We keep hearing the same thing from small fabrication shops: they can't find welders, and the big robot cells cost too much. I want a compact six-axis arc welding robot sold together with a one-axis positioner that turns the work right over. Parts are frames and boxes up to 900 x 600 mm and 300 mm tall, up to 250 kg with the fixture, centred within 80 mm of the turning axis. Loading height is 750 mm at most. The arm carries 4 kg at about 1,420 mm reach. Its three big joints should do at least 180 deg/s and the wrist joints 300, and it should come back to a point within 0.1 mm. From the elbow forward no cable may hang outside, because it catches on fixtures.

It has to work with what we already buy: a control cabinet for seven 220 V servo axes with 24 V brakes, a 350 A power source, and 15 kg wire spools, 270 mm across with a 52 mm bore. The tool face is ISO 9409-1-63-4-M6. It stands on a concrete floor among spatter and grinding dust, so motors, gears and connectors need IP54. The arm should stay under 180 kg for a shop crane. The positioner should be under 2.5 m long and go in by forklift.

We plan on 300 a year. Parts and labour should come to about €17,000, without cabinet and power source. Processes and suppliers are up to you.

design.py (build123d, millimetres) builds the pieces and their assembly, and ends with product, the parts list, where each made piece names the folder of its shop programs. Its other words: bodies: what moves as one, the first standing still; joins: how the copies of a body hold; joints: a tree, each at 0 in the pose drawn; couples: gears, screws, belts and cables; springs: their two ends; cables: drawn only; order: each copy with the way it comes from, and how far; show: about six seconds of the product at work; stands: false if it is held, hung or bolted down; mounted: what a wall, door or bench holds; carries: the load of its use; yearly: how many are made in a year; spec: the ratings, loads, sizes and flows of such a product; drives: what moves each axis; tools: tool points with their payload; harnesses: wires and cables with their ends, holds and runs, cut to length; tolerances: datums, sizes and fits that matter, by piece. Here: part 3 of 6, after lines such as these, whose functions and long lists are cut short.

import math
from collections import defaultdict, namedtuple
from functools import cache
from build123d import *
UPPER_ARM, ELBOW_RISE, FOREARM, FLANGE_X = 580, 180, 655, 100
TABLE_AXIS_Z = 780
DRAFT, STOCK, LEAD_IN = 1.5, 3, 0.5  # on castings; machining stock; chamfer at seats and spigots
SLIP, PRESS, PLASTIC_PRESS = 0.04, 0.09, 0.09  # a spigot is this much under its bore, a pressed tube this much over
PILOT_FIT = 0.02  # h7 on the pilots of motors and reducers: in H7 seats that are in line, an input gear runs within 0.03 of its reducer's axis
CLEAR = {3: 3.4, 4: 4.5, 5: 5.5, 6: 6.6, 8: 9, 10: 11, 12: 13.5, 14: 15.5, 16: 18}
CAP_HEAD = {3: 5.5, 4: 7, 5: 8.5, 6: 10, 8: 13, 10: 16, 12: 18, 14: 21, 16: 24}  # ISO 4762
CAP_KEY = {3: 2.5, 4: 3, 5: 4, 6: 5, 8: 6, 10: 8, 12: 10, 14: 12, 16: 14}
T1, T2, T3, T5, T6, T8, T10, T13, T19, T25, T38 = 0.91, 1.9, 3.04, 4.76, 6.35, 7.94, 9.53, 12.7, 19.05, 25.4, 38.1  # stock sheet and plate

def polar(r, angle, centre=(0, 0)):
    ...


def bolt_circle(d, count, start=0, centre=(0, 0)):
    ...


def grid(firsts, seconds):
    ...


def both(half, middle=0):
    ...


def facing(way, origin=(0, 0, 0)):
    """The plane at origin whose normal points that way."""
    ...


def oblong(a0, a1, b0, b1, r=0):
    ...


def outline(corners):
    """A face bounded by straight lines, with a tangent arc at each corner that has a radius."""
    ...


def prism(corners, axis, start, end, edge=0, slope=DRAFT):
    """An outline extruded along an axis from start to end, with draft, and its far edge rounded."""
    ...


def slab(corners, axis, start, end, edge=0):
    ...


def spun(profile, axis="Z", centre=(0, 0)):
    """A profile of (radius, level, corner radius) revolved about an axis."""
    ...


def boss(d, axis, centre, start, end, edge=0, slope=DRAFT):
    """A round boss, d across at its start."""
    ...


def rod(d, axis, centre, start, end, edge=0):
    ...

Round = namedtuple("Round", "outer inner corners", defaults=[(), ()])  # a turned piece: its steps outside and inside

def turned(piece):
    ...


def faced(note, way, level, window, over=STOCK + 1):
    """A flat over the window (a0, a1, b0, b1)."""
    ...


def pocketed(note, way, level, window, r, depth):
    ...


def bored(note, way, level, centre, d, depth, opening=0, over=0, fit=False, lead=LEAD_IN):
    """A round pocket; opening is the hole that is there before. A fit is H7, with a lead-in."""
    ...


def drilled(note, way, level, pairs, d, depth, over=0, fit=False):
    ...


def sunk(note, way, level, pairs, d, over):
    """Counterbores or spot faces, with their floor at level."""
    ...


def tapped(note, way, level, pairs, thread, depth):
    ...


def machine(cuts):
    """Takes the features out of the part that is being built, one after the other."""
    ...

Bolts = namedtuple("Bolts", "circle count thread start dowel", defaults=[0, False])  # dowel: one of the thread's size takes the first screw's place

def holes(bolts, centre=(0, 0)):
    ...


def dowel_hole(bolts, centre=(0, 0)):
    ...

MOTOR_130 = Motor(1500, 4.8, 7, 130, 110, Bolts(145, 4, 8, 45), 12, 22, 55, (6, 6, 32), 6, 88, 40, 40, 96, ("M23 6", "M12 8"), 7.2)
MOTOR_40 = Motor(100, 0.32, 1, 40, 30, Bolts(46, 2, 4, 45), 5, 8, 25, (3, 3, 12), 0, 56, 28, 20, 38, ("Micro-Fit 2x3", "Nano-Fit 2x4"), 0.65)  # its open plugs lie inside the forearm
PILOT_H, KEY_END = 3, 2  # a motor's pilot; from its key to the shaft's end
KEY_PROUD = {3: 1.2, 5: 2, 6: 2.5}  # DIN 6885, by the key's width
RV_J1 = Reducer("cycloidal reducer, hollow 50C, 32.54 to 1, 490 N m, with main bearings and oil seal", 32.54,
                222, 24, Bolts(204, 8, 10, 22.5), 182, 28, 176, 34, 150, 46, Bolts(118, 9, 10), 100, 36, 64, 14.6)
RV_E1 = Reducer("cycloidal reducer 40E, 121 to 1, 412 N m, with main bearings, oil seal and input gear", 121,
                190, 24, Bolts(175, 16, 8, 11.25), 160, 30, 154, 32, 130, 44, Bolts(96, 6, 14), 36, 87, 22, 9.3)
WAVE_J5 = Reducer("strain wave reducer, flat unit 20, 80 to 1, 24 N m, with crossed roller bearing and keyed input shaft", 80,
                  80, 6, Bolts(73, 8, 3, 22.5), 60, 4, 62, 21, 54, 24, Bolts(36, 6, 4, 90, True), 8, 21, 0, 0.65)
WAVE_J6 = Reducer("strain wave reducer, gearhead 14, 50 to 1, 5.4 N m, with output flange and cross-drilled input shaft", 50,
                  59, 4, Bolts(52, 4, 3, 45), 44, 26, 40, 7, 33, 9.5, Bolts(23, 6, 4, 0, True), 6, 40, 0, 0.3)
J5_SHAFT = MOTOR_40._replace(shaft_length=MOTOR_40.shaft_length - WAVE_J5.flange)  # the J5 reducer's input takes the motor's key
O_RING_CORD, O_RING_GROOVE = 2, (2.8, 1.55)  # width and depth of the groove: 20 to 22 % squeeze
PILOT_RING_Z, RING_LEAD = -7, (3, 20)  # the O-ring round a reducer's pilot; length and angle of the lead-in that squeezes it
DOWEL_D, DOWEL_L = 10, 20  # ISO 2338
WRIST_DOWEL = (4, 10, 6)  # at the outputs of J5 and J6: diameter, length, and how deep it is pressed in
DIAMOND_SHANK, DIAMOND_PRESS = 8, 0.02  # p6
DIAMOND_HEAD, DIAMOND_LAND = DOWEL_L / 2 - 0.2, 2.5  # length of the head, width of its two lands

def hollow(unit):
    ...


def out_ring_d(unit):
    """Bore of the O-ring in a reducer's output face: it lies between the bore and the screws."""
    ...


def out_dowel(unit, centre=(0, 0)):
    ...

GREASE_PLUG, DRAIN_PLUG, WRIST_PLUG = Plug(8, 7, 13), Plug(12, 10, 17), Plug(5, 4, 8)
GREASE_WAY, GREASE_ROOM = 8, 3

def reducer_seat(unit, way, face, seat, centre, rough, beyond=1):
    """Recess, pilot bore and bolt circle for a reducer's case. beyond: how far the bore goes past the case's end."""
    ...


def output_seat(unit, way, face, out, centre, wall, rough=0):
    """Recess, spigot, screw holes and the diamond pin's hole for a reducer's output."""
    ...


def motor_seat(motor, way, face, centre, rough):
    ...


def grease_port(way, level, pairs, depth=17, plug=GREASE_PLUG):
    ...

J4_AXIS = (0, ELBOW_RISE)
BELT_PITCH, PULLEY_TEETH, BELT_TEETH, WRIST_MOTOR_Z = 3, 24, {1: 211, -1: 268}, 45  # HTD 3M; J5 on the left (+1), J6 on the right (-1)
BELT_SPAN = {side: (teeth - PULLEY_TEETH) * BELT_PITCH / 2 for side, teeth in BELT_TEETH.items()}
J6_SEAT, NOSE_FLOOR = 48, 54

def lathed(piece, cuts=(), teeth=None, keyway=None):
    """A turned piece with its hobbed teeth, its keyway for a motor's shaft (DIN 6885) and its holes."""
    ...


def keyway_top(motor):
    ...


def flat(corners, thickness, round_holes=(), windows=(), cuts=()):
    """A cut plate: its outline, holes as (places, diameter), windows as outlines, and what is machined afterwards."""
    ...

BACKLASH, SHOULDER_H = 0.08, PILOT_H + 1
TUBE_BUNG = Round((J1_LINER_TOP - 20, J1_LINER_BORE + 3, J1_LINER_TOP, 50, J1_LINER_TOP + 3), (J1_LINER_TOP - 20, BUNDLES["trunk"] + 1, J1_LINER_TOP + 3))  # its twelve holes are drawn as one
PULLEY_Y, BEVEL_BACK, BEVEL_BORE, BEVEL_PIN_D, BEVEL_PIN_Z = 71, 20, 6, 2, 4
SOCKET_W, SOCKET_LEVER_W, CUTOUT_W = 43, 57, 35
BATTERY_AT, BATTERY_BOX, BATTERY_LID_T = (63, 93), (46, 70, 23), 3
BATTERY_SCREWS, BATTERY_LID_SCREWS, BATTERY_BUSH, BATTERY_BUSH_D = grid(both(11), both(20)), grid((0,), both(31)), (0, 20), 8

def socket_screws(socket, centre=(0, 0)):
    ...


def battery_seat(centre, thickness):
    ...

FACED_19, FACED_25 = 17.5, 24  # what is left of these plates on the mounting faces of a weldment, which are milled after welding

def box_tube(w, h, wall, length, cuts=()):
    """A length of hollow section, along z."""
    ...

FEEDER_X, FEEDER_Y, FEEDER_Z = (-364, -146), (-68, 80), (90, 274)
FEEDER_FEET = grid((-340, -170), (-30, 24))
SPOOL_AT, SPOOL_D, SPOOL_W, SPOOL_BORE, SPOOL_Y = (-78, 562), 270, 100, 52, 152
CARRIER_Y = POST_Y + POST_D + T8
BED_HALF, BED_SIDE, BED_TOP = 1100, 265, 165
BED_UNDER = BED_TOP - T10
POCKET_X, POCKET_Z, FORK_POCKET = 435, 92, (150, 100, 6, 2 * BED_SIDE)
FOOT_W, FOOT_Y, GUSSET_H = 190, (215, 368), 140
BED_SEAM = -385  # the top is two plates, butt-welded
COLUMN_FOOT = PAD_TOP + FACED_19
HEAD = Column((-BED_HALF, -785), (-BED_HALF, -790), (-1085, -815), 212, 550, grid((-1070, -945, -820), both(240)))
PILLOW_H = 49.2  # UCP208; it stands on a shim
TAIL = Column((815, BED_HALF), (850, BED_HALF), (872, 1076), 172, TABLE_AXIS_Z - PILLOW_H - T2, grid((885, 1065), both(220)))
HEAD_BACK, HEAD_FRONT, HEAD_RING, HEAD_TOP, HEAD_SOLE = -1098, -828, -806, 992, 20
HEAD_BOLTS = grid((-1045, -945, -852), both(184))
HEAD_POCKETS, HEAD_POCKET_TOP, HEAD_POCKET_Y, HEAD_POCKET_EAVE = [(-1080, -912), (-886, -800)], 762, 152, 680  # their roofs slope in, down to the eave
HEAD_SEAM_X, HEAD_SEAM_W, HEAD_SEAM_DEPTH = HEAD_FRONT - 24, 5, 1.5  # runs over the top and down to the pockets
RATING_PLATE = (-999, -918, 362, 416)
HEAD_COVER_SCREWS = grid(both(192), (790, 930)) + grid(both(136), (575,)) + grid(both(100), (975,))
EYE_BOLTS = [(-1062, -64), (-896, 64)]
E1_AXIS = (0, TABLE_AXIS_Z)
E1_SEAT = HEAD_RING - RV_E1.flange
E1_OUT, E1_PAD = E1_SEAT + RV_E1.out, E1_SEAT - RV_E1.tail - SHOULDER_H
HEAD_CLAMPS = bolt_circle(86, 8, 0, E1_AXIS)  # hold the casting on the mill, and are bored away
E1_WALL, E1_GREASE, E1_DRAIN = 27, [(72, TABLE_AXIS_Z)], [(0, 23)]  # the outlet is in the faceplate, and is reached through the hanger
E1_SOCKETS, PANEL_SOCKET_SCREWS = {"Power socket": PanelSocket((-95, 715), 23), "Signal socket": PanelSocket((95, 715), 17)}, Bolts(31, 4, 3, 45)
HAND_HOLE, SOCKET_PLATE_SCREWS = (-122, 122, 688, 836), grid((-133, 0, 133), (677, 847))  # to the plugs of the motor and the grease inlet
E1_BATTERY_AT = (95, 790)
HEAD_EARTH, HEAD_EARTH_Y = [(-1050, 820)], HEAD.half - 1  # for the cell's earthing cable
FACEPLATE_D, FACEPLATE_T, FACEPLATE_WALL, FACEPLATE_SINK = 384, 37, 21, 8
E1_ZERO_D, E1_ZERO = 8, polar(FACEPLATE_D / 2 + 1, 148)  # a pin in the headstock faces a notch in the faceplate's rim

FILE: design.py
HANGER_BOLTS, HANGER_DOWELS, HANGER_PIN_OUT = Bolts(220, 6, 12, 30), {20: [(0, 0)], DOWEL_D: [(160, 0)]}, 12  # the dowels centre and clock the cradle
TABLE_UNDER, INSULATION = 660, 3  # the table is insulated from its frame, so that no welding current passes the bearings
FRAME_HALF, FRAME_SIDE, FRAME_TOP, FRAME_TUBE = -(E1_OUT + FACEPLATE_WALL + FACED_25), 300, TABLE_UNDER - INSULATION, (60, 60, 5)
HANGER = [(-205, -180), (205, -180), (205, 40, 60), (128, 148), (-128, 148), (-205, 40, 60)]
TABLE_X, TABLE_SIZE, TABLE_PITCH, TABLE_HOLE = -115, (1000, 700), 100, 26
TABLE_TOP = TABLE_UNDER + T19
TABLE_BUSH = Round((-18, 17, 0, 30, INSULATION), (-18, 13, INSULATION))
TABLE_LUG = 46
TABLE_SCREWS = grid(both(400, TABLE_X), both(FRAME_SIDE - FRAME_TUBE[0] - TABLE_LUG / 2))
HOOD_TOP, HOOD_HALF, TAIL_FLANGE = 940, 120, 217
HOOD_SCREWS = grid((892, 974, 1056), both(197))
PILLOW_X, PILLOW_BOLTS, PILLOW_FOOT = 935, 137, 18
PILLOW_WASHER = (15, 40, 5)  # DIN 6340: it bridges the block's slot
TAIL_PILOT, TAIL_BOLTS, TAIL_SEAT = (56, 8), Bolts(84, 6, 10), 78
TAIL_SHAFT = Round((-TAIL_PILOT[1], TAIL_PILOT[0] - SLIP, 0, 112, 92, 39.98, 200))
TAIL_SHAFT_CUTS = [drilled("screw holes", "-Z", 0, holes(TAIL_BOLTS), CLEAR[10], TAIL_SEAT + 2), sunk("screw heads", "+Z", TAIL_SEAT, holes(TAIL_BOLTS), 18, TAIL_SHAFT.outer[4] - TAIL_SEAT)]
HEAD_PLATE, TAIL_PLATE = (*HEAD.x, *both(HEAD.half)), (*TAIL.x, *both(TAIL_FLANGE))
HEAD_PLATE_CUTS = [faced("seat of the headstock", "+Z", FACED_19, HEAD_PLATE, 2), tapped("headstock", "+Z", FACED_19, HEAD_BOLTS, 12, T19 + 4)]
TAIL_PLATE_CUTS = [faced("seat of the pillow block", "+Z", FACED_19, TAIL_PLATE, 2), tapped("hood", "+Z", FACED_19, HOOD_SCREWS, 8, T19 + 3),
                   tapped("pillow block", "+Z", FACED_19, grid((PILLOW_X,), both(PILLOW_BOLTS / 2)), 14, T19 + 4)]
FACEPLATE_CLAMPS = bolt_circle(270, 4, 45)  # hold the plate on the mill; the hanger covers them
FACEPLATE_CUTS = [drilled("clamping holes", "+Z", T38, FACEPLATE_CLAMPS, 7, T38 + 1),
                  faced("seat of the hanger", "+Z", FACEPLATE_T, (*both(FACEPLATE_D / 2), *both(FACEPLATE_D / 2)), 2),
                  sunk("output screws", "+Z", FACEPLATE_T - FACEPLATE_SINK, holes(RV_E1.out_bolts), 24, FACEPLATE_SINK),
                  *[drilled("dowel", "+Z", FACEPLATE_T, pairs, d, HANGER_PIN_OUT, fit=True) for d, pairs in HANGER_DOWELS.items()],
                  bored("zero notch", "-Z", 0, E1_ZERO, E1_ZERO_D, 8),
                  *output_seat(RV_E1, "-Z", 0, FACEPLATE_T - FACEPLATE_WALL, (0, 0), FACEPLATE_WALL - 3.5),
                  tapped("hanger", "+Z", FACEPLATE_T, holes(HANGER_BOLTS), HANGER_BOLTS.thread, 24),
                  tapped("grease outlet", "+Z", FACEPLATE_T, E1_DRAIN, GREASE_PLUG.thread, FACEPLATE_WALL + 3)]
HANGER_SEAT, HANGER_CLAMPS = 12, grid(both(160), (-155,))  # the frame's end covers the clamping holes
HANGER_FACE = T25 - FACED_25
HANGER_CLAMPING = drilled("clamping holes", "+Z", T25, HANGER_CLAMPS, 8, T25 + 1)
HEAD_HANGER_CUTS = [HANGER_CLAMPING, sunk("screw heads", "+Z", HANGER_SEAT, holes(HANGER_BOLTS), 20, T25 - HANGER_SEAT),
                    sunk("room for the output screws", "-Z", 9, holes(RV_E1.out_bolts), 24, 9),
                    bored("seat of the faceplate", "-Z", 0, (0, 0), FACEPLATE_D + 4, HANGER_FACE),
                    *[drilled("dowel", "-Z", HANGER_FACE, pairs, d, HANGER_PIN_OUT + 1, fit=True) for d, pairs in HANGER_DOWELS.items()],
                    drilled("screw holes", "-Z", HANGER_FACE, holes(HANGER_BOLTS), CLEAR[HANGER_BOLTS.thread], HANGER_SEAT),
                    drilled("way to the grease outlet", "-Z", HANGER_FACE, E1_DRAIN, GREASE_PLUG.collar + 2, T25 + 4)]
TAIL_HANGER_CUTS = [HANGER_CLAMPING, bored("seat of the tail shaft", "+Z", T25, (0, 0), TAIL_SHAFT.outer[3] + 4, HANGER_FACE),
                    bored("pilot, in line with the head's dowel", "+Z", FACED_25, (0, 0), TAIL_PILOT[0], TAIL_PILOT[1] + 1, fit=True),
                    tapped("tail shaft", "+Z", FACED_25, holes(TAIL_BOLTS), TAIL_BOLTS.thread, 15)]

FRAME_RAIL, FRAME_END = (*FRAME_TUBE, 2 * FRAME_HALF), (*FRAME_TUBE, 2 * (FRAME_SIDE - FRAME_TUBE[0]))
LUG_CUTS = [tapped("table", "+Z", T25, [(0, 0)], 12, T25 + 4)]
WORK_X, WORK_Y, WORK_H, WORK_SOLE = (-205, 102), (-106, 196), 200, (-240, 137, -112, 205)
STRAP_L, STRAP_W, STRAP_BITE, PACKING_X = 212, 45, 24, (175, 200)  # the nose lies on the work's sole, the heel on a packing
STRAPS = [((-65, WORK_SOLE[2]), -90, (-65, -200)), ((WORK_SOLE[0], 100), 180, (-365, 100)), ((WORK_SOLE[1], 0), 0, (235, 0))]  # edge of the sole, direction, bolt
RETURN_SCREW, RETURN_CLIP = (373, -280), (500, FRAME_TOP - 21)  # the return cable's lug on the bare table, and the clip on the rail that takes its pull
FRONT_RAIL_CUTS = [tapped("cable clip", "-X", -FRAME_TUBE[0] / 2, [(RETURN_CLIP[1] - FRAME_TOP + FRAME_TUBE[1] / 2, RETURN_CLIP[0] + FRAME_HALF)], 6, FRAME_TUBE[2] + 2)]
ANGLE_AT, ANGLE_LEGS, ANGLE_T, ANGLE_W, ANGLE_BOLT, ANGLE_SCREW = (335, -425), (248, 156), 20, 52, (335, -200), (335, -332)
TABLE_CUTS = [tapped("return lug", "+Z", T19, [RETURN_SCREW], 10, T19 + 3), tapped("angle stop", "+Z", T19, [ANGLE_SCREW], 12, T19 + 4),
              drilled("bush holes", "+Z", T19, TABLE_SCREWS, TABLE_BUSH.outer[1] + 0.5, T19 + 2)]
ANGLE_CUTS = [pocketed("slot", "-Y", 0, (45, ANGLE_LEGS[0] - 10, *both(13)), 12.9, ANGLE_T + 0.5), pocketed("slot", "-X", 0, (38, ANGLE_LEGS[1] - 14, *both(13)), 12.9, ANGLE_T + 0.5)]
PIPE_AT, PIPE_D, PIPE_H = (196, -268), 104, 235


def make_bed_side():
    w, h, wall, _ = FORK_POCKET
    return flat(oblong(*both(BED_HALF), T19, BED_UNDER), T10, windows=[oblong(*both(w / 2 + 0.2, x), *both(h / 2 + 0.2, POCKET_Z), 2 * wall) for x in both(POCKET_X)])


def make_bed_rib():
    return flat(oblong(*both(BED_SIDE - T10), T19, BED_UNDER), T10)


def make_bed_top(end):
    return flat(oblong(*sorted((BED_SEAM, end)), *both(BED_SIDE)), T10)


def make_fork_pocket():
    return box_tube(*FORK_POCKET)


def make_foot():
    return flat(oblong(*both(FOOT_W / 2), *FOOT_Y, 3), T19, [(grid(both(49), (326,)), 20)], cuts=FOOT_CUTS)


FOOT_CUTS = [tapped("levelling screw", "+Z", T19, [(0, 326)], 12, T19 + 4)]


def make_gusset():
    reach = FOOT_Y[1] - BED_SIDE - 3
    return flat([(0, 0), (reach, 0), (reach, 8), (8, GUSSET_H), (0, GUSSET_H)], T10)


def pad_cuts(column):
    return [faced("seat of the column", "+Z", FACED_19, (*column.pad, *both(BED_SIDE)), 2), tapped("column", "+Z", FACED_19, column.bolts, 16, T19 + 4)]


def make_pad(column):
    return flat(oblong(*column.pad, *both(BED_SIDE)), FACED_19, cuts=pad_cuts(column))


def column_foot_cuts(column):
    return [faced("sole", "+Z", FACED_19, (*column.foot, *both(BED_SIDE)), 2), drilled("bolt holes", "+Z", FACED_19, column.bolts, CLEAR[16], T19)]


def make_column_foot(column):
    """It is drawn sole up."""
    return flat(oblong(*column.foot, *both(BED_SIDE), 4), FACED_19, [], [oblong(column.x[0] + 40, column.x[1] - 40, *both(column.half - 40), 20)], column_foot_cuts(column))


def make_column_face(column):
    return flat(oblong(*column.x, COLUMN_FOOT, column.top - FACED_19), T10)


def make_column_side(column):
    return flat(oblong(*both(column.half - T10), COLUMN_FOOT, column.top - FACED_19), T10)


def make_head_plate():
    return flat(oblong(*HEAD_PLATE), FACED_19, cuts=HEAD_PLATE_CUTS)


def make_tail_plate():
    return flat(oblong(*TAIL_PLATE, 3), FACED_19, cuts=TAIL_PLATE_CUTS)


def make_rating_plate():
    return flat(oblong(*RATING_PLATE, 2), 0.76)


def headstock_section(sunk_by=0):
    half, sole, eave = HEAD.half - sunk_by, HEAD.top - STOCK, HEAD_TOP - 3 - 1.5 * sunk_by
    return [(0, sole - 2.8), (half, sole + 1), (half, eave, 70 - sunk_by), (0, HEAD_TOP + 1 - 0.5 * sunk_by), (-half, eave, 70 - sunk_by), (-half, sole + 1)]


def headstock_seam():
    start, end = both(HEAD_SEAM_W, HEAD_SEAM_X)
    with BuildPart() as groove:
        add(slab(oblong(*both(HEAD.half + 5), HEAD_POCKET_EAVE, HEAD_TOP + 5), "X", start + 1, end - 1))
        loft([facing("+X", (x, 0, 0)) * outline(headstock_section(way * HEAD_SEAM_DEPTH)) for x, way in ((start, -1), (HEAD_SEAM_X, 1), (end, -1))], ruled=True, mode=Mode.SUBTRACT)
    return groove.part


@cache
def headstock_skin():
    half, sole = HEAD.half, HEAD.top - STOCK
    with BuildPart() as skin:
        for side in (-1, 1):
            add(prism(oblong(HEAD_BACK - 5.5, HEAD_FRONT + 2, sole - 20, HEAD_TOP + 20), "Y", 0, side * (half + 1), slope=1))
        add(slab(headstock_section(), "X", HEAD_BACK - 10, HEAD_RING), mode=Mode.INTERSECT)
        for side, (x0, x1) in grid((-1, 1), HEAD_POCKETS):
            roof = slab([(side * HEAD_POCKET_Y, HEAD_POCKET_EAVE), (side * (half + 2), HEAD_POCKET_TOP), (side * (half + 2), HEAD_TOP), (0, HEAD_TOP), (0, HEAD_POCKET_EAVE)], "X", HEAD_BACK, 0)
            add(prism(oblong(x0, x1, HEAD.top + HEAD_SOLE + 1, HEAD_POCKET_TOP + 12, 8), "Y", side * (half + 1), side * HEAD_POCKET_Y, 5) - roof, mode=Mode.SUBTRACT)
        add(spun([(0, HEAD_FRONT - 8), (122, HEAD_FRONT - 8), (120, HEAD_RING + STOCK), (0, HEAD_RING + STOCK + 6)], "X", E1_AXIS))
        add(headstock_seam(), mode=Mode.SUBTRACT)
    return skin.part


@cache
def headstock_cores():
    low, wide, waist, top = HEAD.top + 12, HEAD.half - 11, HEAD_POCKET_Y - 11, HEAD_TOP - 14
    section = [(-waist, low, 10), (waist, low, 10), (waist, HEAD_POCKET_EAVE + 4, 10), (wide, HEAD_POCKET_TOP + 4, 10), (wide, top, 60), (-wide, top, 60), (-wide, HEAD_POCKET_TOP + 4, 10), (-waist, HEAD_POCKET_EAVE + 4, 10)]
    r = RV_E1.pilot / 2 - STOCK
    with BuildPart() as room:
        add(slab(section, "X", HEAD_BACK + 18, HEAD_FRONT - 14, 6))
        add(spun([(0, E1_PAD - STOCK), (90, E1_PAD - STOCK, 4), (92, E1_SEAT - 34, 8), (104, E1_SEAT - 26, 4), (104, HEAD_FRONT), (0, HEAD_FRONT)], "X", E1_AXIS), mode=Mode.SUBTRACT)
        add([rod(34, "Z", at, HEAD_TOP, HEAD_TOP - 34, 5) for at in EYE_BOLTS], mode=Mode.SUBTRACT)
        add(spun([(0, HEAD_BACK - 66), (138, HEAD_BACK - 56), (138, HEAD_BACK + 22), (30, HEAD_BACK + 22), (30, E1_PAD + E1_WALL), (r, E1_PAD + E1_WALL, 5), (r, E1_SEAT + STOCK), (93, E1_SEAT + STOCK, 3),
                  (93, HEAD_RING + 45), (0, HEAD_RING + 52)], "X", E1_AXIS))
    return [room.part]


E1_ZERO_X, E1_ZERO_PIN = HEAD_FRONT - 3, [(E1_ZERO[0], TABLE_AXIS_Z + E1_ZERO[1])]
HEADSTOCK_CUTS = [
    faced("sole", "-Z", HEAD.top, (HEAD_BACK - 7, HEAD_FRONT + 3, *both(HEAD.half + 1)), 7),
    drilled("foot screws", "-Z", HEAD.top, HEAD_BOLTS, CLEAR[12], HEAD_SOLE + 4),
    faced("back", "-X", HEAD_BACK, (*both(HEAD.half + 1), HEAD.top - 1, HEAD_TOP + 2), 7),
    tapped("rear cover", "-X", HEAD_BACK, HEAD_COVER_SCREWS, 8, 15),
    drilled("clamping holes", "-X", E1_PAD - STOCK, HEAD_CLAMPS, 8, E1_WALL + 6),
    faced("ring", "+X", HEAD_RING, (*both(122), *both(122, TABLE_AXIS_Z)), 7),
    *reducer_seat(RV_E1, "+X", HEAD_RING, E1_SEAT, E1_AXIS, RV_E1.pilot - 2 * STOCK),
    sunk("zero pin", "+X", E1_ZERO_X, E1_ZERO_PIN, 14, 6),
    drilled("zero pin", "+X", E1_ZERO_X, E1_ZERO_PIN, E1_ZERO_D, 14, fit=True),
    bored("motor pad", "-X", E1_PAD, E1_AXIS, 184, 0, 58, over=STOCK + 1),
    bored("way of the motor's shaft", "-X", E1_PAD, E1_AXIS, 104, E1_WALL + 1, 58),
    *motor_seat(MOTOR_130, "-X", E1_PAD, E1_AXIS, 104),
    *grease_port("-X", E1_PAD, E1_GREASE, E1_WALL + 3)[1:],
    sunk("earth screw", "+Y", HEAD_EARTH_Y, HEAD_EARTH, 22, 4),
    tapped("earth screw", "+Y", HEAD_EARTH_Y, HEAD_EARTH, 8, 13),
    *[pocketed("seats of the foot screws", way, int(way[0] + "1") * (HEAD.half + 1), (x0 + 3, x1 - 3, HEAD.top + HEAD_SOLE, HEAD.top + HEAD_SOLE + 20), 8.5, 50) for way in ("+Y", "-Y") for x0, x1 in HEAD_POCKETS],
    sunk("eye bolts", "+Z", HEAD_TOP - 3, EYE_BOLTS, 32, 5),
    tapped("eye bolts", "+Z", HEAD_TOP - 3, EYE_BOLTS, 12, 24),
]


def make_headstock():
    with BuildPart() as headstock:
        add(headstock_skin())
        add(headstock_cores(), mode=Mode.SUBTRACT)
        machine(HEADSTOCK_CUTS)
    return headstock.part


HEAD_COVER_CUTS = [tapped("socket plate", "+Z", T13, SOCKET_PLATE_SCREWS, 5, T13 + 2)]
SOCKET_PLATE_CUTS = [tapped("sockets", "+Z", T3, [pair for socket in E1_SOCKETS.values() for pair in holes(PANEL_SOCKET_SCREWS, socket.at)], 3, T3 + 2),
                     *battery_seat(E1_BATTERY_AT, T3)]


def make_headstock_cover():
    return flat(oblong(*both(HEAD.half), HEAD.top, HEAD_TOP + 2, 5), T13, [(HEAD_COVER_SCREWS, CLEAR[8] + 0.5)], [oblong(*HAND_HOLE, 20)], HEAD_COVER_CUTS)


def make_socket_plate():
    y0, y1, z0, z1 = HAND_HOLE
    return flat(oblong(y0 - 20, y1 + 20, z0 - 20, z1 + 20, 8), T3, [(SOCKET_PLATE_SCREWS, CLEAR[5]), *[([socket.at], socket.d - 2) for socket in E1_SOCKETS.values()]], cuts=SOCKET_PLATE_CUTS)


def make_faceplate():
    return flat(FACEPLATE_D, FACEPLATE_T, cuts=FACEPLATE_CUTS)


def make_hanger(cuts):
    return flat(HANGER, T25, cuts=cuts)


def make_tail_shaft():
    return lathed(TAIL_SHAFT, TAIL_SHAFT_CUTS)


def make_frame_rail(cuts=()):
    return box_tube(*FRAME_RAIL, cuts)


TABLE_STRIP = (FRAME_TUBE[0] - 4, INSULATION, TABLE_SIZE[0])


def make_table_strip():
    return flat(oblong(*both(TABLE_STRIP[0] / 2), *both(TABLE_STRIP[1] / 2)), TABLE_STRIP[2])


def make_table_bush():
    return lathed(TABLE_BUSH)


def make_table_lug():
    return flat(oblong(-28, 28, *both(TABLE_LUG / 2)), T25, cuts=LUG_CUTS)


def make_frame_end():
    return box_tube(*FRAME_END)


def make_table():
    length, width = TABLE_SIZE
    field = grid([TABLE_X + (k + 0.5) * TABLE_PITCH - length / 2 for k in range(length // TABLE_PITCH)], [(k + 0.5) * TABLE_PITCH - width / 2 for k in range(width // TABLE_PITCH)])
    return flat(oblong(*both(length / 2, TABLE_X), *both(width / 2), 3), T19, [(field, TABLE_HOLE)], cuts=TABLE_CUTS)


HOOD_FOOT = TAIL.top + T19
HOOD = [(-TAIL.half, HOOD_FOOT), (TAIL.half, HOOD_FOOT), (HOOD_HALF, HOOD_TOP - T5), (-HOOD_HALF, HOOD_TOP - T5)]
HOOD_SLANT = math.hypot(TAIL.half - HOOD_HALF, HOOD_TOP - T5 - HOOD_FOOT)


def make_hood_end(notch):
    skirt = [(-TAIL.half + 6, HOOD_FOOT), (-TAIL.half + 6, TAIL.top + 1)]
    opening = [(-24, TAIL.top + 1), (-24, TABLE_AXIS_Z + 24, 23), (24, TABLE_AXIS_Z + 24, 23), (24, TAIL.top + 1)] if notch else []
    return flat([HOOD[0], *skirt, *opening, *[(-y, z) for y, z in skirt[::-1]], *HOOD[1:]], T5)


def make_hood_slope():
    return flat(oblong(*both((TAIL.x[1] - TAIL.x[0]) / 2), 0, HOOD_SLANT), T5)


def make_hood_top():
    return flat(oblong(*TAIL.x, *both(HOOD_HALF)), T5)


def make_hood_flange():
    middle = sum(TAIL.x) / 2
    return flat(oblong(*both(TAIL.x[1] - middle), TAIL.half - 6, TAIL_FLANGE), T19, cuts=HOOD_FLANGE_CUTS)


HOOD_FLANGE_CUTS = [drilled("screw holes", "+Z", T19, [(x - sum(TAIL.x) / 2, y) for x, y in HOOD_SCREWS if y > 0], CLEAR[8], T19 + 1)]


def make_strap():
    return flat(oblong(0, STRAP_L, *both(STRAP_W / 2), 3), T19, windows=[oblong(28, STRAP_L - 28, -8, 8, 7.9)])


def make_strap_packing():
    return flat(oblong(*PACKING_X, *both(STRAP_W / 2 - 2), 2), T10)


def make_bearing_shim():
    """Chosen at assembly, to bring the tail bearing to the height of the head's axis; the block's slots set it sideways."""
    return flat(oblong(-27, 27, -92, 92, 10), T2, [(grid((0,), both(PILLOW_BOLTS / 2)), 17)])


def make_angle_stop():
    with BuildPart() as angle:
        with BuildSketch():
            add(outline([(0, 0), (ANGLE_LEGS[0], 0), (ANGLE_LEGS[0], ANGLE_T), (ANGLE_T, ANGLE_T), (ANGLE_T, ANGLE_LEGS[1]), (0, ANGLE_LEGS[1])]))
        extrude(amount=ANGLE_W / 2, both=True)
        machine(ANGLE_CUTS)
    return angle.part


def make_work_box():
    """The work: a tacked box on its sole plate."""
    with BuildPart() as work:
        add(slab(oblong(*WORK_SOLE), "Z", 0, T10))
        add([slab(oblong(x, x + 6, *WORK_Y), "Z", T10, WORK_H) for x in (WORK_X[0], WORK_X[1] - 6)])
        add([slab(oblong(*WORK_X, y, y + 6), "Z", T10, WORK_H) for y in (WORK_Y[0] + 52, WORK_Y[1] - 16)])
    return work.part


def make_work_plate():
    return flat(oblong(-466, -282, -333, -191), T8)


def make_work_pipe():
    """The work: a pipe with a lid tacked into its mouth."""
    with BuildPart() as work:
        add(turned(Round((0, PIPE_D, PIPE_H), (0, PIPE_D - 16, PIPE_H))))
        add(rod(PIPE_D - 8, "Z", (0, 0), PIPE_H - 12, PIPE_H - 6))
        add(rod(28, "X", (0, 170), 0, PIPE_D).rotate(Axis.Z, -45), mode=Mode.SUBTRACT)
    return work.part


# ---------------------------------------------------------------- bought parts, modelled simply
def hexagon(across):
    return bolt_circle(across / math.cos(math.radians(30)), 6)


def make_cap_screw(thread, length):
    """ISO 4762."""
    with BuildPart() as screw:
        r, head = thread / 2, CAP_HEAD[thread] / 2
        add(spun([(0, -length), (r - 0.4, -length), (r, 0.4 - length), (r, 0), (head, 0), (head, 0.9 * thread), (head - 0.1 * thread, thread), (0, thread)]))
        add(slab(hexagon(CAP_KEY[thread]), "Z", 0.45 * thread, thread), mode=Mode.SUBTRACT)
    return screw.part


def make_lug_screw():
    with BuildPart() as screw:
        add(Pos(0, 0, 2.5) * make_cap_screw(10, 20))
        add(rod(23, "Z", (0, 0), 0, 2.5))
    return screw.part


HEX_HEAD = {8: (13, 5.3), 12: (18, 7.5), 14: (21, 8.8), 16: (24, 10)}  # ISO 4017


def make_hex_bolt(thread, length):
    with BuildPart() as bolt:
        add(slab(hexagon(HEX_HEAD[thread][0]), "Z", 0, HEX_HEAD[thread][1]))
        add(rod(thread, "Z", (0, 0), 0, -length, 0.5))
    return bolt.part


def make_set_screw(thread, length):
    """ISO 4026."""
    with BuildPart() as screw:
        add(rod(thread, "Z", (0, 0), 0, -length, 0.4))
        add(slab(hexagon(thread / 2), "Z", -length / 2, 0), mode=Mode.SUBTRACT)
    return screw.part


def make_nut():
    """ISO 4032 M12."""
    return flat(hexagon(18), 10.8, [([(0, 0)], 12)])


def make_washer(bore, outside, thickness):
    return flat(outside, thickness, [([(0, 0)], bore)])


def make_dowel(d, length):
    return lathed(Round((0, d, length)))


SPRING_PIN_WALL, SPRING_PIN_SLOT, SPRING_PIN_TAPER = 0.4, 0.24, (0.2, 0.45)


def make_spring_pin(d, length):
    """ISO 8752, as it sits in its hole. Its slot, on +x, lies in the line of the load."""
    with BuildPart() as pin:
        add(turned(Round((0, d, length), corners={(d, z): SPRING_PIN_TAPER for z in (0, length)})))
        add([rod(d - 2 * SPRING_PIN_WALL, "Z", (0, 0), 0, length), slab(oblong(0, d, *both(SPRING_PIN_SLOT / 2)), "Z", 0, length)], mode=Mode.SUBTRACT)
    return pin.part


def make_diamond_pin():
    """The shank lies under z = 0; the head is relieved on both sides of x."""
    r, land = DOWEL_D / 2, DIAMOND_LAND / 2
    with BuildPart() as pin:
        add(turned(Round((-DOWEL_L / 2, DIAMOND_SHANK + DIAMOND_PRESS, 0, DOWEL_D - SLIP, DIAMOND_HEAD))))
        with PolarLocations(0, 2):
            add(slab([(land, -r), (r, -r), (r, r), (land, r), (land + r * math.tan(math.radians(30)), 0)], "Z", 0, DIAMOND_HEAD), mode=Mode.SUBTRACT)
    return pin.part


def make_standoff(thread, across, length, stud):
    with BuildPart() as post:
        add(slab(hexagon(across), "Z", 0, length))
        add(rod(thread, "Z", (0, 0), 0, -stud, 0.4))
        add(rod(thread, "Z", (0, 0), length, length - 2 * thread), mode=Mode.SUBTRACT)
    return post.part


def make_grease_plug(size):
    with BuildPart() as plug:
        add(turned(Round((-size.length, size.thread, 0, size.collar, 3))))
        add(slab(hexagon(size.thread / 2), "Z", -1, 3), mode=Mode.SUBTRACT)
    return plug.part


def make_eye_bolt():
    """DIN 580 M12."""
    with BuildPart() as bolt:
        add(spun([(0, -20.5), (6, -20.5), (6, 0), (15, 0), (15, 4), (8, 10), (0, 10)]))
        with Locations(Location((0, 0, 28), (90, 0, 0))):
            Torus(20.5, 5.5)
    return bolt.part


def make_key(motor, tight=0):
    """DIN 6885 A, in its place on the motor's shaft; its P9 keyway is narrower by tight."""
    width, height, length = motor.key
    top, end = motor.shaft / 2 + KEY_PROUD[width], motor.shaft_length - KEY_END
    with BuildPart() as key:
        add(slab(oblong(*both((width - tight) / 2), end - length, end, width / 2 - 0.05), "X", top - height, top))
    return key.part


def make_o_ring(bore):
    with BuildPart() as ring:
        Torus((bore + O_RING_CORD) / 2, O_RING_CORD / 2)
    return ring.part


def o_ring_groove(bore, face):
    width, depth = O_RING_GROOVE
    return spun(oblong(*both(width / 2, (bore + O_RING_CORD) / 2), face - depth, face))


def make_shaft_seal(shaft, bore, width):
    """DIN 3760 A: the air side lies on z = 0."""
    r, h = shaft / 2, (bore - shaft) / 2
    section = [(0.93, 0), (1, 0.1), (1, 0.9), (0.93, 1), (0.74, 1), (0.72, 0.28), (0.34, 0.28), (0.36, 0.92), (0.18, 0.92), (0, 0.7), (0, 0.62), (0.17, 0.28), (0.18, 0)]
    with BuildPart() as seal:
        add(spun([(r + a * h, b * width) for a, b in section]))
    return seal.part


def make_tube_bung():
    return lathed(TUBE_BUNG)


def make_bearing_ring(size, outer):
    """The outer ring carries the rolling elements and seals."""
    bore, outside, width = size
    split, land = bore + 0.32 * (outside - bore), bore + 0.68 * (outside - bore)
    with BuildPart() as ring:
        if outer:
            add(spun([(split / 2 + 0.03, 0.3), (land / 2, 0.3), (land / 2, 0), (outside / 2, 0, 0.3), (outside / 2, width, 0.3), (land / 2, width), (land / 2, width - 0.3), (split / 2 + 0.03, width - 0.3)]))
        else:
            add(spun(oblong(bore / 2, split / 2, 0, width)))
    return ring.part


def motor_section(motor):
    """A square with its corners notched for the screws."""
    half, notch = motor.square / 2, motor.bolts.circle / 2 * math.cos(math.radians(45)) - CAP_HEAD[motor.bolts.thread] / 2 - 0.5
    quarter = [(half, notch - 0.08 * half, 1.5), (notch, notch, CAP_HEAD[motor.bolts.thread] / 2), (notch - 0.08 * half, half, 1.5)]
    return [(*polar(math.hypot(a, b), math.degrees(math.atan2(b, a)) + turn), r) for turn in (0, 90, 180, 270) for a, b, r in quarter]


def motor_sockets(motor):
    """Mouth and width of the power socket and of the encoder socket; both face +x."""
    wide = {"M23": 23, "M17": 17, "M12": 12, "Mic": 12, "Nan": 13}
    proud = 12 if motor.plugs[0][:3] in PLUGS else 4
    return [((motor.square / 2 + proud, 0, z), wide[plug[:3]]) for z, plug in zip((14 - motor.stator, -motor.stator - motor.brake - motor.encoder / 2), motor.plugs)]


PLUGS = {"M23": (23, 28, 42, 48), "M17": (17, 21, 30, 34), "M12": (12, 15, 24, 28)}  # thread, body, to the corner, from the corner to the cable
PLUG_THREAD = 6


def make_plug(size):
    """An angled plug: its nut screws onto the socket below z = 0, and the cable leaves along +x."""
    thread, body, corner, tail = PLUGS[size]
    with BuildPart() as plug:
        add(turned(Round((-PLUG_THREAD, body + 2, 10, body - 3, 13))))
        add(rod(body, "Z", (0, 0), 13, corner + body / 2, 0.4 * body))
        add(spun([(0, 0), (0.42 * body, 0), (0.42 * body, tail - 8, 1), (0.28 * body, tail), (0, tail)], "X", (0, corner)))
        add(rod(thread, "Z", (0, 0), -PLUG_THREAD, 0), mode=Mode.SUBTRACT)
    return plug.part


RUNNING = 0.06  # play drawn at the bearings inside bought units


def make_motor_stator(motor):
    (mouth, width), _ = motor_sockets(motor)
    with BuildPart() as stator:
        add(slab(oblong(*both(motor.square / 2), *both(motor.square / 2), motor.square / 11), "Z", 0, -motor.flange))
        add(slab(motor_section(motor), "Z", -motor.flange, -motor.stator, 0.8))
        add(turned(Round((-1, motor.pilot - PILOT_FIT, PILOT_H))))
        add(rod(width, "X", mouth[1:], motor.square / 2 - 2, mouth[0]))
        add(rod(motor.shaft + 4 + RUNNING, "Z", (0, 0), -motor.stator, PILOT_H), mode=Mode.SUBTRACT)
        add(rod(0.52 * motor.square + 1, "Z", (0, 0), 7 - motor.stator, -motor.flange - 5), mode=Mode.SUBTRACT)
        add([rod(CLEAR[motor.bolts.thread], "Z", at, 0, -motor.flange) for at in holes(motor.bolts)], mode=Mode.SUBTRACT)
        if motor.end_thread:
            add(o_ring_groove(motor.pilot + 3, 0), mode=Mode.SUBTRACT)
    return stator.part


def make_motor_rotor(motor):
    with BuildPart() as rotor:
        add(turned(Round((-motor.stator - motor.brake - 6, motor.shaft + 4, 8 - motor.stator, 0.52 * motor.square, -motor.flange - 6, motor.shaft + 4, SHOULDER_H, motor.shaft, motor.shaft_length))))
        add(rod(0.6 * motor.square, "Z", (0, 0), -motor.stator - 5, -motor.stator - 9))  # brake disc
        add(rod(0.5 * motor.cap, "Z", (0, 0), -motor.stator - motor.brake - 5, -motor.stator - motor.brake - 7))  # code disc
        add(make_key(motor, tight=0.02), mode=Mode.SUBTRACT)
        if motor.end_thread:
            add(rod(motor.end_thread, "Z", (0, 0), motor.shaft_length, motor.shaft_length - 16), mode=Mode.SUBTRACT)
    return rotor.part


def make_motor_brake(motor):
    with BuildPart() as brake:
        add(slab(motor_section(motor), "Z", -motor.stator, -motor.stator - motor.brake, 1.2))
        add(rod(motor.shaft + 6, "Z", (0, 0), -motor.stator, -motor.stator - motor.brake), mode=Mode.SUBTRACT)
        add(rod(0.6 * motor.square + 2, "Z", (0, 0), -motor.stator - 4.7, -motor.stator - 9.3), mode=Mode.SUBTRACT)
    return brake.part


def make_motor_encoder(motor):
    _, (mouth, width) = motor_sockets(motor)
    start = -motor.stator - motor.brake
    back = start - motor.encoder
    with BuildPart() as encoder:
        add(boss(motor.cap, "Z", (0, 0), start, back, motor.cap / 12))
        with PolarLocations(0.4 * motor.cap - 4, 4, 45):  # the sunk heads of the cap's screws
            add([spun(oblong(CAP_HEAD[3] / 2, CAP_HEAD[3] / 2 + 0.8, back, back + 3)), slab(hexagon(CAP_KEY[3]), "Z", back, back + 2)], mode=Mode.SUBTRACT)
        add(rod(width, "X", mouth[1:], motor.cap / 2 - 4, mouth[0]))
        add(rod(0.7 * motor.cap, "Z", (0, 0), start, start - 10), mode=Mode.SUBTRACT)
    return encoder.part


def carrier_start(unit):
    """Where the output's carrier begins inside the case."""
    return 2 - unit.depth / 2


def make_reducer_case(unit):
    with BuildPart() as case:
        add(turned(Round((-unit.depth, unit.pilot - PILOT_FIT, 0, unit.flange_d, unit.flange, unit.nose_d - SLIP, unit.nose),
                         (-unit.depth, unit.input_d + RUNNING, carrier_start(unit) - 0.2, unit.out_d + RUNNING, unit.nose))))
        add([rod(CLEAR[unit.case_bolts.thread], "Z", at, 0, unit.flange) for at in holes(unit.case_bolts)], mode=Mode.SUBTRACT)
        if "cycloidal" in unit.name:
            width, depth = O_RING_GROOVE
            add(spun(oblong(unit.pilot / 2 - depth, unit.pilot / 2, *both(width / 2, PILOT_RING_Z))), mode=Mode.SUBTRACT)
            add([rod(GREASE_WAY, "Z", at, -unit.depth, carrier_start(unit)) for at in bolt_circle(unit.out_d - 3 * GREASE_WAY, 3)], mode=Mode.SUBTRACT)
    return case.part


def make_pilot_ring(unit):
    """As it lies stretched in its groove."""
    return make_o_ring(unit.pilot - 2 * O_RING_GROOVE[1])


def output_depth(unit):
    return 1.6 * unit.out_bolts.thread + 2


def make_reducer_output(unit):
    start, bolts = carrier_start(unit), unit.out_bolts
    with BuildPart() as output:
        add(turned(Round((start, unit.out_d - PILOT_FIT, unit.out), (start, unit.bore if hollow(unit) else unit.input_d, unit.out) if unit.bore else ())))
        add([rod(bolts.thread, "Z", at, unit.out, unit.out - output_depth(unit)) for at in holes(bolts)], mode=Mode.SUBTRACT)
        if bolts.dowel:
            add(rod(bolts.thread, "Z", dowel_hole(bolts)[0], unit.out, unit.out - WRIST_DOWEL[2]), mode=Mode.SUBTRACT)
        if unit.bore:
            add(o_ring_groove(out_ring_d(unit), unit.out), mode=Mode.SUBTRACT)
        if "cycloidal" in unit.name:
            add(rod(DOWEL_D, "Z", out_dowel(unit)[0], unit.out, unit.out - DOWEL_L / 2), mode=Mode.SUBTRACT)
            add([rod(unit.out_d - 12, "Z", (0, 0), start, start + GREASE_ROOM), rod(out_ring_d(unit) - 4, "Z", (0, 0), unit.out, unit.out - GREASE_ROOM)], mode=Mode.SUBTRACT)
        if unit is RV_J1:
            add([rod(GREASE_WAY, "Z", at, start, unit.out) for at in bolt_circle(unit.bore + 2 * GREASE_WAY, 3)], mode=Mode.SUBTRACT)
    return output.part


INPUT_WEB = 8  # between a motor's shaft and the head of the screw that holds the input gear on it


def make_reducer_input(unit, motor=None, bolts=None):
    """A hollow shaft with a bolt circle, a gear that is keyed on a motor's shaft, or a shaft with a keyway or a cross hole."""
    end = carrier_start(unit) + (GREASE_ROOM - 1 if "cycloidal" in unit.name else -0.5)
    with BuildPart() as shaft:
        if motor:
            floor = motor.shaft_length - SHOULDER_H + 1 - unit.tail
            add(turned(Round((-unit.tail, unit.input_d, end), (-unit.tail, unit.bore, floor, CLEAR[motor.end_thread], floor + INPUT_WEB, 12, end))))
            add(slab(oblong(0, keyway_top(motor), *both(motor.key[0] / 2)), "Z", -unit.tail, floor), mode=Mode.SUBTRACT)
        else:
            add(turned(Round((-unit.tail, unit.input_d - SLIP * bool(bolts), end), (-unit.tail, unit.bore, end) if bolts else ())))
        if unit is WAVE_J5:
            add(Rot(180, 0, 0) * make_key(J5_SHAFT, tight=0.02), mode=Mode.SUBTRACT)
        if unit is WAVE_J6:
            add(rod(BEVEL_PIN_D, "X", (0, BEVEL_BACK - BEVEL_PIN_Z - J6_SEAT), *both(unit.input_d)), mode=Mode.SUBTRACT)
        if bolts:
            add([rod(bolts.thread, "Z", at, -unit.tail, 14 - unit.tail) for at in holes(bolts)], mode=Mode.SUBTRACT)
    return shaft.part


BEVEL_MODULE, BEVEL_TEETH, BEVEL_HUB = 0.8, 20, 12


def make_mitre_gear():
    """Its back lies on z = 0, the apex of its cones at BEVEL_BACK."""
    r, apex, inner = BEVEL_MODULE * BEVEL_TEETH / 2, Vector(0, 0, BEVEL_BACK), 0.68
    on_back_cone = lambda rise, half: Vector(r, half * BEVEL_MODULE, BEVEL_BACK - r) + Vector(1, 0, 1).normalized() * (rise * BEVEL_MODULE)
    flank = [(-1.5, 0.95), (-0.6, 0.9), (0, 0.74), (0.5, 0.55), (1, 0.3)]
    heel = [on_back_cone(rise, half) for rise, half in flank] + [on_back_cone(rise, -half) for rise, half in flank[::-1]]
    root = on_back_cone(-1.25, 0)
    toe = apex + (root - apex) * inner
    tooth = Solid.make_loft([Wire.make_polygon(heel), Wire.make_polygon([apex + (p - apex) * inner for p in heel])], ruled=True)
    with BuildPart() as gear:
        add(spun([(BEVEL_BORE / 2, 0), (BEVEL_HUB / 2, 0), (BEVEL_HUB / 2, 9.5), (root.X + 0.1, root.Z - 0.12), (toe.X - 0.1, toe.Z + 0.12), (BEVEL_BORE / 2, 12.5)]))
        with PolarLocations(0, BEVEL_TEETH):
            add(tooth)
        add(rod(BEVEL_PIN_D, "X", (0, BEVEL_PIN_Z), *both(BEVEL_HUB)), mode=Mode.SUBTRACT)
    return gear.part


PULLEY_R, PULLEY_HUB, PULLEY_FACE, BELT_W = PULLEY_TEETH * BELT_PITCH / (2 * math.pi), (16, 6.5), 7.3, 6
BELT_LAND, BELT_BACK = 0.38, 0.8  # inside and outside the pitch line
BELT_Y = PULLEY_Y + PULLEY_HUB[1] + 1 + PULLEY_FACE / 2


def make_pulley():
    hub, length = PULLEY_HUB
    with BuildPart() as pulley:
        with BuildSketch(Plane.XY.offset(length + 1)):
            Circle(PULLEY_R - BELT_LAND)
            with PolarLocations(PULLEY_R - BELT_LAND - 0.25, PULLEY_TEETH):
                Circle(1.03, mode=Mode.SUBTRACT)
        extrude(amount=PULLEY_FACE)
        add([rod(hub, "Z", (0, 0), 0, length), *[rod(26, "Z", (0, 0), z, z + 1) for z in (length, length + 1 + PULLEY_FACE)]])
        Hole(4)
        add(slab(oblong(0, keyway_top(MOTOR_40), *both(MOTOR_40.key[0] / 2)), "Z", 0, length + 2 + PULLEY_FACE), mode=Mode.SUBTRACT)
        add(rod(4, "Y", (0, length / 2), 0, hub), mode=Mode.SUBTRACT)
    return pulley.part


def make_belt(side):
    """Round two pulleys, at the origin and at +x."""
    span, inside = BELT_SPAN[side], PULLEY_R - BELT_LAND
    teeth = [(k * BELT_PITCH + a, inside - b) for k in range(3, int(span / BELT_PITCH) - 2) for a, b in ((-0.9, 0), (-0.5, 1.1), (0.5, 1.1), (0.9, 0))]
    strands = [Wire.make_polygon([(x, sign * y) for x, y in [(0, inside), *teeth, (span, inside)]], close=False) for sign in (-1, 1)]
    wraps = [Edge.make_three_point_arc((x, inside), (x + bulge, 0), (x, -inside)) for x, bulge in ((0, -inside), (span, inside))]
    with BuildPart() as belt:
        with BuildSketch():
            with Locations((span / 2, 0)):
                SlotCenterToCenter(span, 2 * (PULLEY_R + BELT_BACK))
            add(Face(Wire.combine(strands + wraps)[0]), mode=Mode.SUBTRACT)
        extrude(amount=BELT_W / 2, both=True)
    return belt.part

CLIP_WALL, CLIP_TAB, CLIP_W = 2.3, 1.6, 15


def clip_eye(d):
    """Where the bundle lies in a P-clip, from its screw."""
    return -d / 2 - 9, 0, d / 2 + CLIP_WALL


def make_p_clip(d):
    x, _, z = clip_eye(d)
    with BuildPart() as clip:
        add(rod(d + 2 * CLIP_WALL - 0.2, "Y", (x, z), *both(CLIP_W / 2)))
        add(slab([(x, -6), (6.5, -6, 5), (6.5, 6, 5), (x, 6)], "Z", 0, CLIP_TAB))
        add([rod(d, "Y", (x, z), *both(CLIP_W / 2)), rod(6.4, "Z", (0, 0), 0, CLIP_TAB)], mode=Mode.SUBTRACT)
    return clip.part


MOUNT_H, MOUNT_SEAT = 15, 3


def make_tie_mount():
    """A saddle for a cable tie; the bundle lies along x, over the sunk screw."""
    with BuildPart() as mount:
        add(slab(oblong(-13, 13, -9, 9, 3), "Z", 0, MOUNT_H, 1))
        add(slab(oblong(-4.5, 4.5, MOUNT_H - 4.5, MOUNT_H - 2), "Y", -9, 9), mode=Mode.SUBTRACT)
        add([rod(CLEAR[6], "Z", (0, 0), 0, MOUNT_SEAT), rod(11, "Z", (0, 0), MOUNT_SEAT, MOUNT_H)], mode=Mode.SUBTRACT)
    return mount.part


SOCKET_FLANGE, SOCKET_TAIL, PANEL_SOCKET_FLANGE = 5, 12, 3


def make_bulkhead_socket(size):
    """Housing, insert and the two locking levers."""
    half, side, lever = size.body / 2, SOCKET_W / 2, SOCKET_LEVER_W / 2
    with BuildPart() as socket:
        add(slab(oblong(*both(half + 12), *both(lever), 4), "Z", 19, 26))
        add([slab(oblong(*both(half + 9), *both(lever - 4)), "Z", 19, 26), slab(oblong(-12, 12, *both(lever)), "Z", 19, 26)], mode=Mode.SUBTRACT)
        add([rod(9, "Y", (x, 20), *both(lever - 1)) for x in both(20)])
        add(slab(oblong(*both(size.screws / 2 + 5), *both(side), 4), "Z", 0, SOCKET_FLANGE))
        add(slab(oblong(*both(half), *both(side), 4), "Z", 0, 29, 1.5))
        add(slab(oblong(*both(half - 3.5), *both(side - 3.5), 2), "Z", 14, 29), mode=Mode.SUBTRACT)
        add(slab(oblong(*both(size.cutout / 2 - 2), -16, 16, 2), "Z", -SOCKET_TAIL, 24))
        add([rod(CLEAR[4], "Z", at, 0, SOCKET_FLANGE) for at in socket_screws(size)], mode=Mode.SUBTRACT)
    return socket.part


def make_panel_socket(size):
    with BuildPart() as socket:
        add(turned(Round((-SOCKET_TAIL, size.d - 3, 0, size.d, 24))))
        add(flat(oblong(-15, 15, -15, 15, 3), PANEL_SOCKET_FLANGE, [(holes(PANEL_SOCKET_SCREWS), CLEAR[3])]))
        add(rod(size.d - 4, "Z", (0, 0), 12, 24), mode=Mode.SUBTRACT)
    return socket.part


BATTERY_PLAN, BATTERY_BUSH_L, BATTERY_INSERT = oblong(*both(BATTERY_BOX[0] / 2), *both(BATTERY_BOX[1] / 2), 4), 8, 7


def make_battery_box():
    """Its cells and gaskets aren't drawn"""
    height = BATTERY_BOX[2]
    with BuildPart() as box:
        add([slab(BATTERY_PLAN, "Z", 0, height), rod(BATTERY_BUSH_D, "Z", BATTERY_BUSH, 0, -BATTERY_BUSH_L, 1)])
        add([rod(3, "Z", at, 0, BATTERY_INSERT) for at in BATTERY_SCREWS], mode=Mode.SUBTRACT)
        add([rod(3, "Z", at, height, height - BATTERY_INSERT) for at in BATTERY_LID_SCREWS], mode=Mode.SUBTRACT)
    return box.part


def make_battery_lid():
    with BuildPart() as lid:
        add(slab(BATTERY_PLAN, "Z", 0, BATTERY_LID_T, 1))
        add([rod(CLEAR[3], "Z", at, 0, BATTERY_LID_T) for at in BATTERY_LID_SCREWS], mode=Mode.SUBTRACT)
    return lid.part


def make_pillow_block():
    """UCP208: the shaft lies along x."""
    with BuildPart() as block:
        add(slab(oblong(-27, 27, -92, 92, 10), "Z", 0, PILLOW_FOOT, 2))
        add(rod(97, "X", (0, PILLOW_H), -17.5, 17.5))
        add(rod(52 + RUNNING, "X", (0, PILLOW_H), -20, 20), mode=Mode.SUBTRACT)
        add([slab(oblong(-8.5, 8.5, *both(10.5, y), 8.4), "Z", 0, PILLOW_FOOT) for y in both(PILLOW_BOLTS / 2)], mode=Mode.SUBTRACT)
    return block.part


def make_pillow_block_ring():
    with BuildPart() as ring:
        add(spun(oblong(20, 26, -19, 30.2), "X"))
        add(rod(8, "Z", (24, 0), 0, 30), mode=Mode.SUBTRACT)
    return ring.part


FEEDER_NOSE, FEEDER_WALL_Y = -72, 0
FEEDER_SCREWS = grid(both(80, sum(FEEDER_X) / 2), (9,))
FEEDER_INLET = (FEEDER_X[0] - 18, 0, ELBOW_RISE)
FEEDER_PORTS = {"gas": (-290, -49.5), "control": (-266, -49.5)}  # underneath, beside the far gusset
FEEDER_TERMINAL, FEEDER_TERMINAL_Z, LUG_T = (-108, 0), ELBOW_RISE + 27, 3  # the welding cable's lug lies on top of the outlet
FEEDER_CLIP, FEEDER_FRONT = (-58, ELBOW_RISE + 13), FEEDER_X[1] - 2  # takes the cable's pull off the terminal


def make_feeder():
    """Case, drive plate with four rolls, Euro outlet and inlet, in the elbow's frame."""
    (x0, x1), (y0, y1), (z0, z1) = FEEDER_X, FEEDER_Y, FEEDER_Z
    with BuildPart() as feeder:
        add(slab(oblong(y0, y1 - 2, z0, z1 - 2, 12), "X", x0 + 2, x1 - 2))
        add(slab(oblong(x0 + 5, x1 - 5, z0 + 18, z1 - 14), "Y", -12, y1), mode=Mode.SUBTRACT)
        add([rod(30, "Y", at, -12, 10) for at in grid(both(24, (x0 + x1) / 2), both(15.5, ELBOW_RISE))])
        add(spun([(0, x1 - 50), (9, x1 - 50), (9, x1 - 3), (30, x1 - 3), (30, x1 + 10, 3), (23, x1 + 12), (23, FEEDER_NOSE - 14, 4), (17, FEEDER_NOSE), (0, FEEDER_NOSE)], "X", J4_AXIS))
        add(rod(18, "X", J4_AXIS, x0 + 50, FEEDER_INLET[0], 2))
        add([rod(18, "Z", at, z0 + 1, z0 - 10) for at in FEEDER_PORTS.values()])
        add(rod(26, "Z", FEEDER_TERMINAL, ELBOW_RISE, FEEDER_TERMINAL_Z))
        add([rod(10, "Z", FEEDER_TERMINAL, FEEDER_TERMINAL_Z, FEEDER_TERMINAL_Z - 18), rod(6, "X", FEEDER_CLIP, FEEDER_FRONT, FEEDER_FRONT - 12)], mode=Mode.SUBTRACT)
        add([rod(8, "Z", at, z0, z0 + 15) for at in FEEDER_FEET], mode=Mode.SUBTRACT)
        add([rod(4, "Z", at, z1, z1 - 12) for at in FEEDER_SCREWS], mode=Mode.SUBTRACT)
    return feeder.part


def make_feeder_cover():
    (x0, x1), (_, y1), (z0, z1) = FEEDER_X, FEEDER_Y, FEEDER_Z
    with BuildPart() as cover:
        add(slab([(y1, z0 + 16), (y1, z1, 14), (FEEDER_WALL_Y, z1), (FEEDER_WALL_Y, z1 - 22), (y1 - 14, z1 - 30, 6), (y1 - 14, z0 + 16)], "X", x0, x1))
        add(slab(oblong(FEEDER_Y[0], y1 - 2, z0, z1 - 2, 12), "X", x0 + 2, x1 - 2), mode=Mode.SUBTRACT)
        add(slab(oblong(*both(13, (x0 + x1) / 2), 128, 172, 2), "Y", y1 - 3, y1), mode=Mode.SUBTRACT)
        add([rod(CLEAR[4], "Z", at, z1, z1 - 3) for at in FEEDER_SCREWS], mode=Mode.SUBTRACT)
    return cover.part


def make_feeder_latch():
    with BuildPart() as latch:
        add(slab(oblong(*both(13, sum(FEEDER_X) / 2), 128, 172, 2), "Y", FEEDER_Y[1] - 12, FEEDER_Y[1]))
        add([slab(oblong(*both(14.5, sum(FEEDER_X) / 2), 126.5, 173.5, 3), "Y", FEEDER_Y[1] + start, FEEDER_Y[1] + end, 1) for start, end in ((0, 2), (-2, -4))])  # bezel and keeper
        add(slab(oblong(*both(9, sum(FEEDER_X) / 2), 133, 154, 2), "Y", FEEDER_Y[1] - 6, FEEDER_Y[1] + 2), mode=Mode.SUBTRACT)
    return latch.part


def make_spool():
    r = SPOOL_D / 2
    with BuildPart() as spool:
        add(spun([(SPOOL_BORE / 2, 0), (r, 0, 2), (r, 9), (85, 9), (85, SPOOL_W - 9), (r, SPOOL_W - 9), (r, SPOOL_W, 2), (SPOOL_BORE / 2, SPOOL_W)]))
        for start, end in ((0, 6), (SPOOL_W, SPOOL_W - 6)):
            with PolarLocations(0, 20):  # pockets between the ribs
                add(slab([(72, -9.5), (r - 7, -18), (r - 7, 18), (72, 9.5)], "Z", start, end), mode=Mode.SUBTRACT)
            add(spun(oblong(40, 66, start, start + 5 * (end - start))), mode=Mode.SUBTRACT)
    return spool.part


def make_wire_coil():
    with BuildPart() as coil:
        add(spun(oblong(85, SPOOL_D / 2 - 9, 9, SPOOL_W - 9)))
    return coil.part


HUB_START, HUB_END = SPOOL_Y - CARRIER_Y, SPOOL_Y - CARRIER_Y + SPOOL_W


def make_spool_spindle():
    with BuildPart() as spindle:
        add(turned(Round((0, 56, 8, 25, HUB_END + 8, 34, HUB_END + 14, 18, HUB_END + 20))))
        add(rod(12, "Z", (0, 0), 0, 30), mode=Mode.SUBTRACT)
    return spindle.part


def make_spool_sleeve():
    return lathed(Round((8, 76, HUB_START, SPOOL_BORE - 0.4, HUB_END, 48, HUB_END + 8), (8, 25 + RUNNING, HUB_END + 8)))


def make_spool_nut():
    return flat(74, 8, [([(0, 0)], 48), (bolt_circle(82, 8), 16)])


COUPLING_L, COUPLING_STUD = 96, 19


def make_conduit_coupling():
    with BuildPart() as coupling:
        add(turned(Round((-COUPLING_STUD, 12, 0, 22, 34, 17, COUPLING_L), (-COUPLING_STUD, 3, COUPLING_L))))
        add(slab(hexagon(24), "Z", 0, 9))
        Hole(1.5)
    return coupling.part


MOUNT_L, BOOT_L, NECK_D, NECK_STRAIGHT, NECK_BEND, NECK_ANGLE, NECK_END, TIP_L = 92, 86, 19, 100, 90, 22, 46, 108
TORCH_STUB = -20  # the cable's coupling, inside the adapter


def neck_end():
    """The place at the end of the bend, with z along the wire."""
    return Pos(0, NECK_BEND, MOUNT_L + BOOT_L + NECK_STRAIGHT) * Rot(-NECK_ANGLE, 0, 0) * Pos(0, -NECK_BEND, 0)
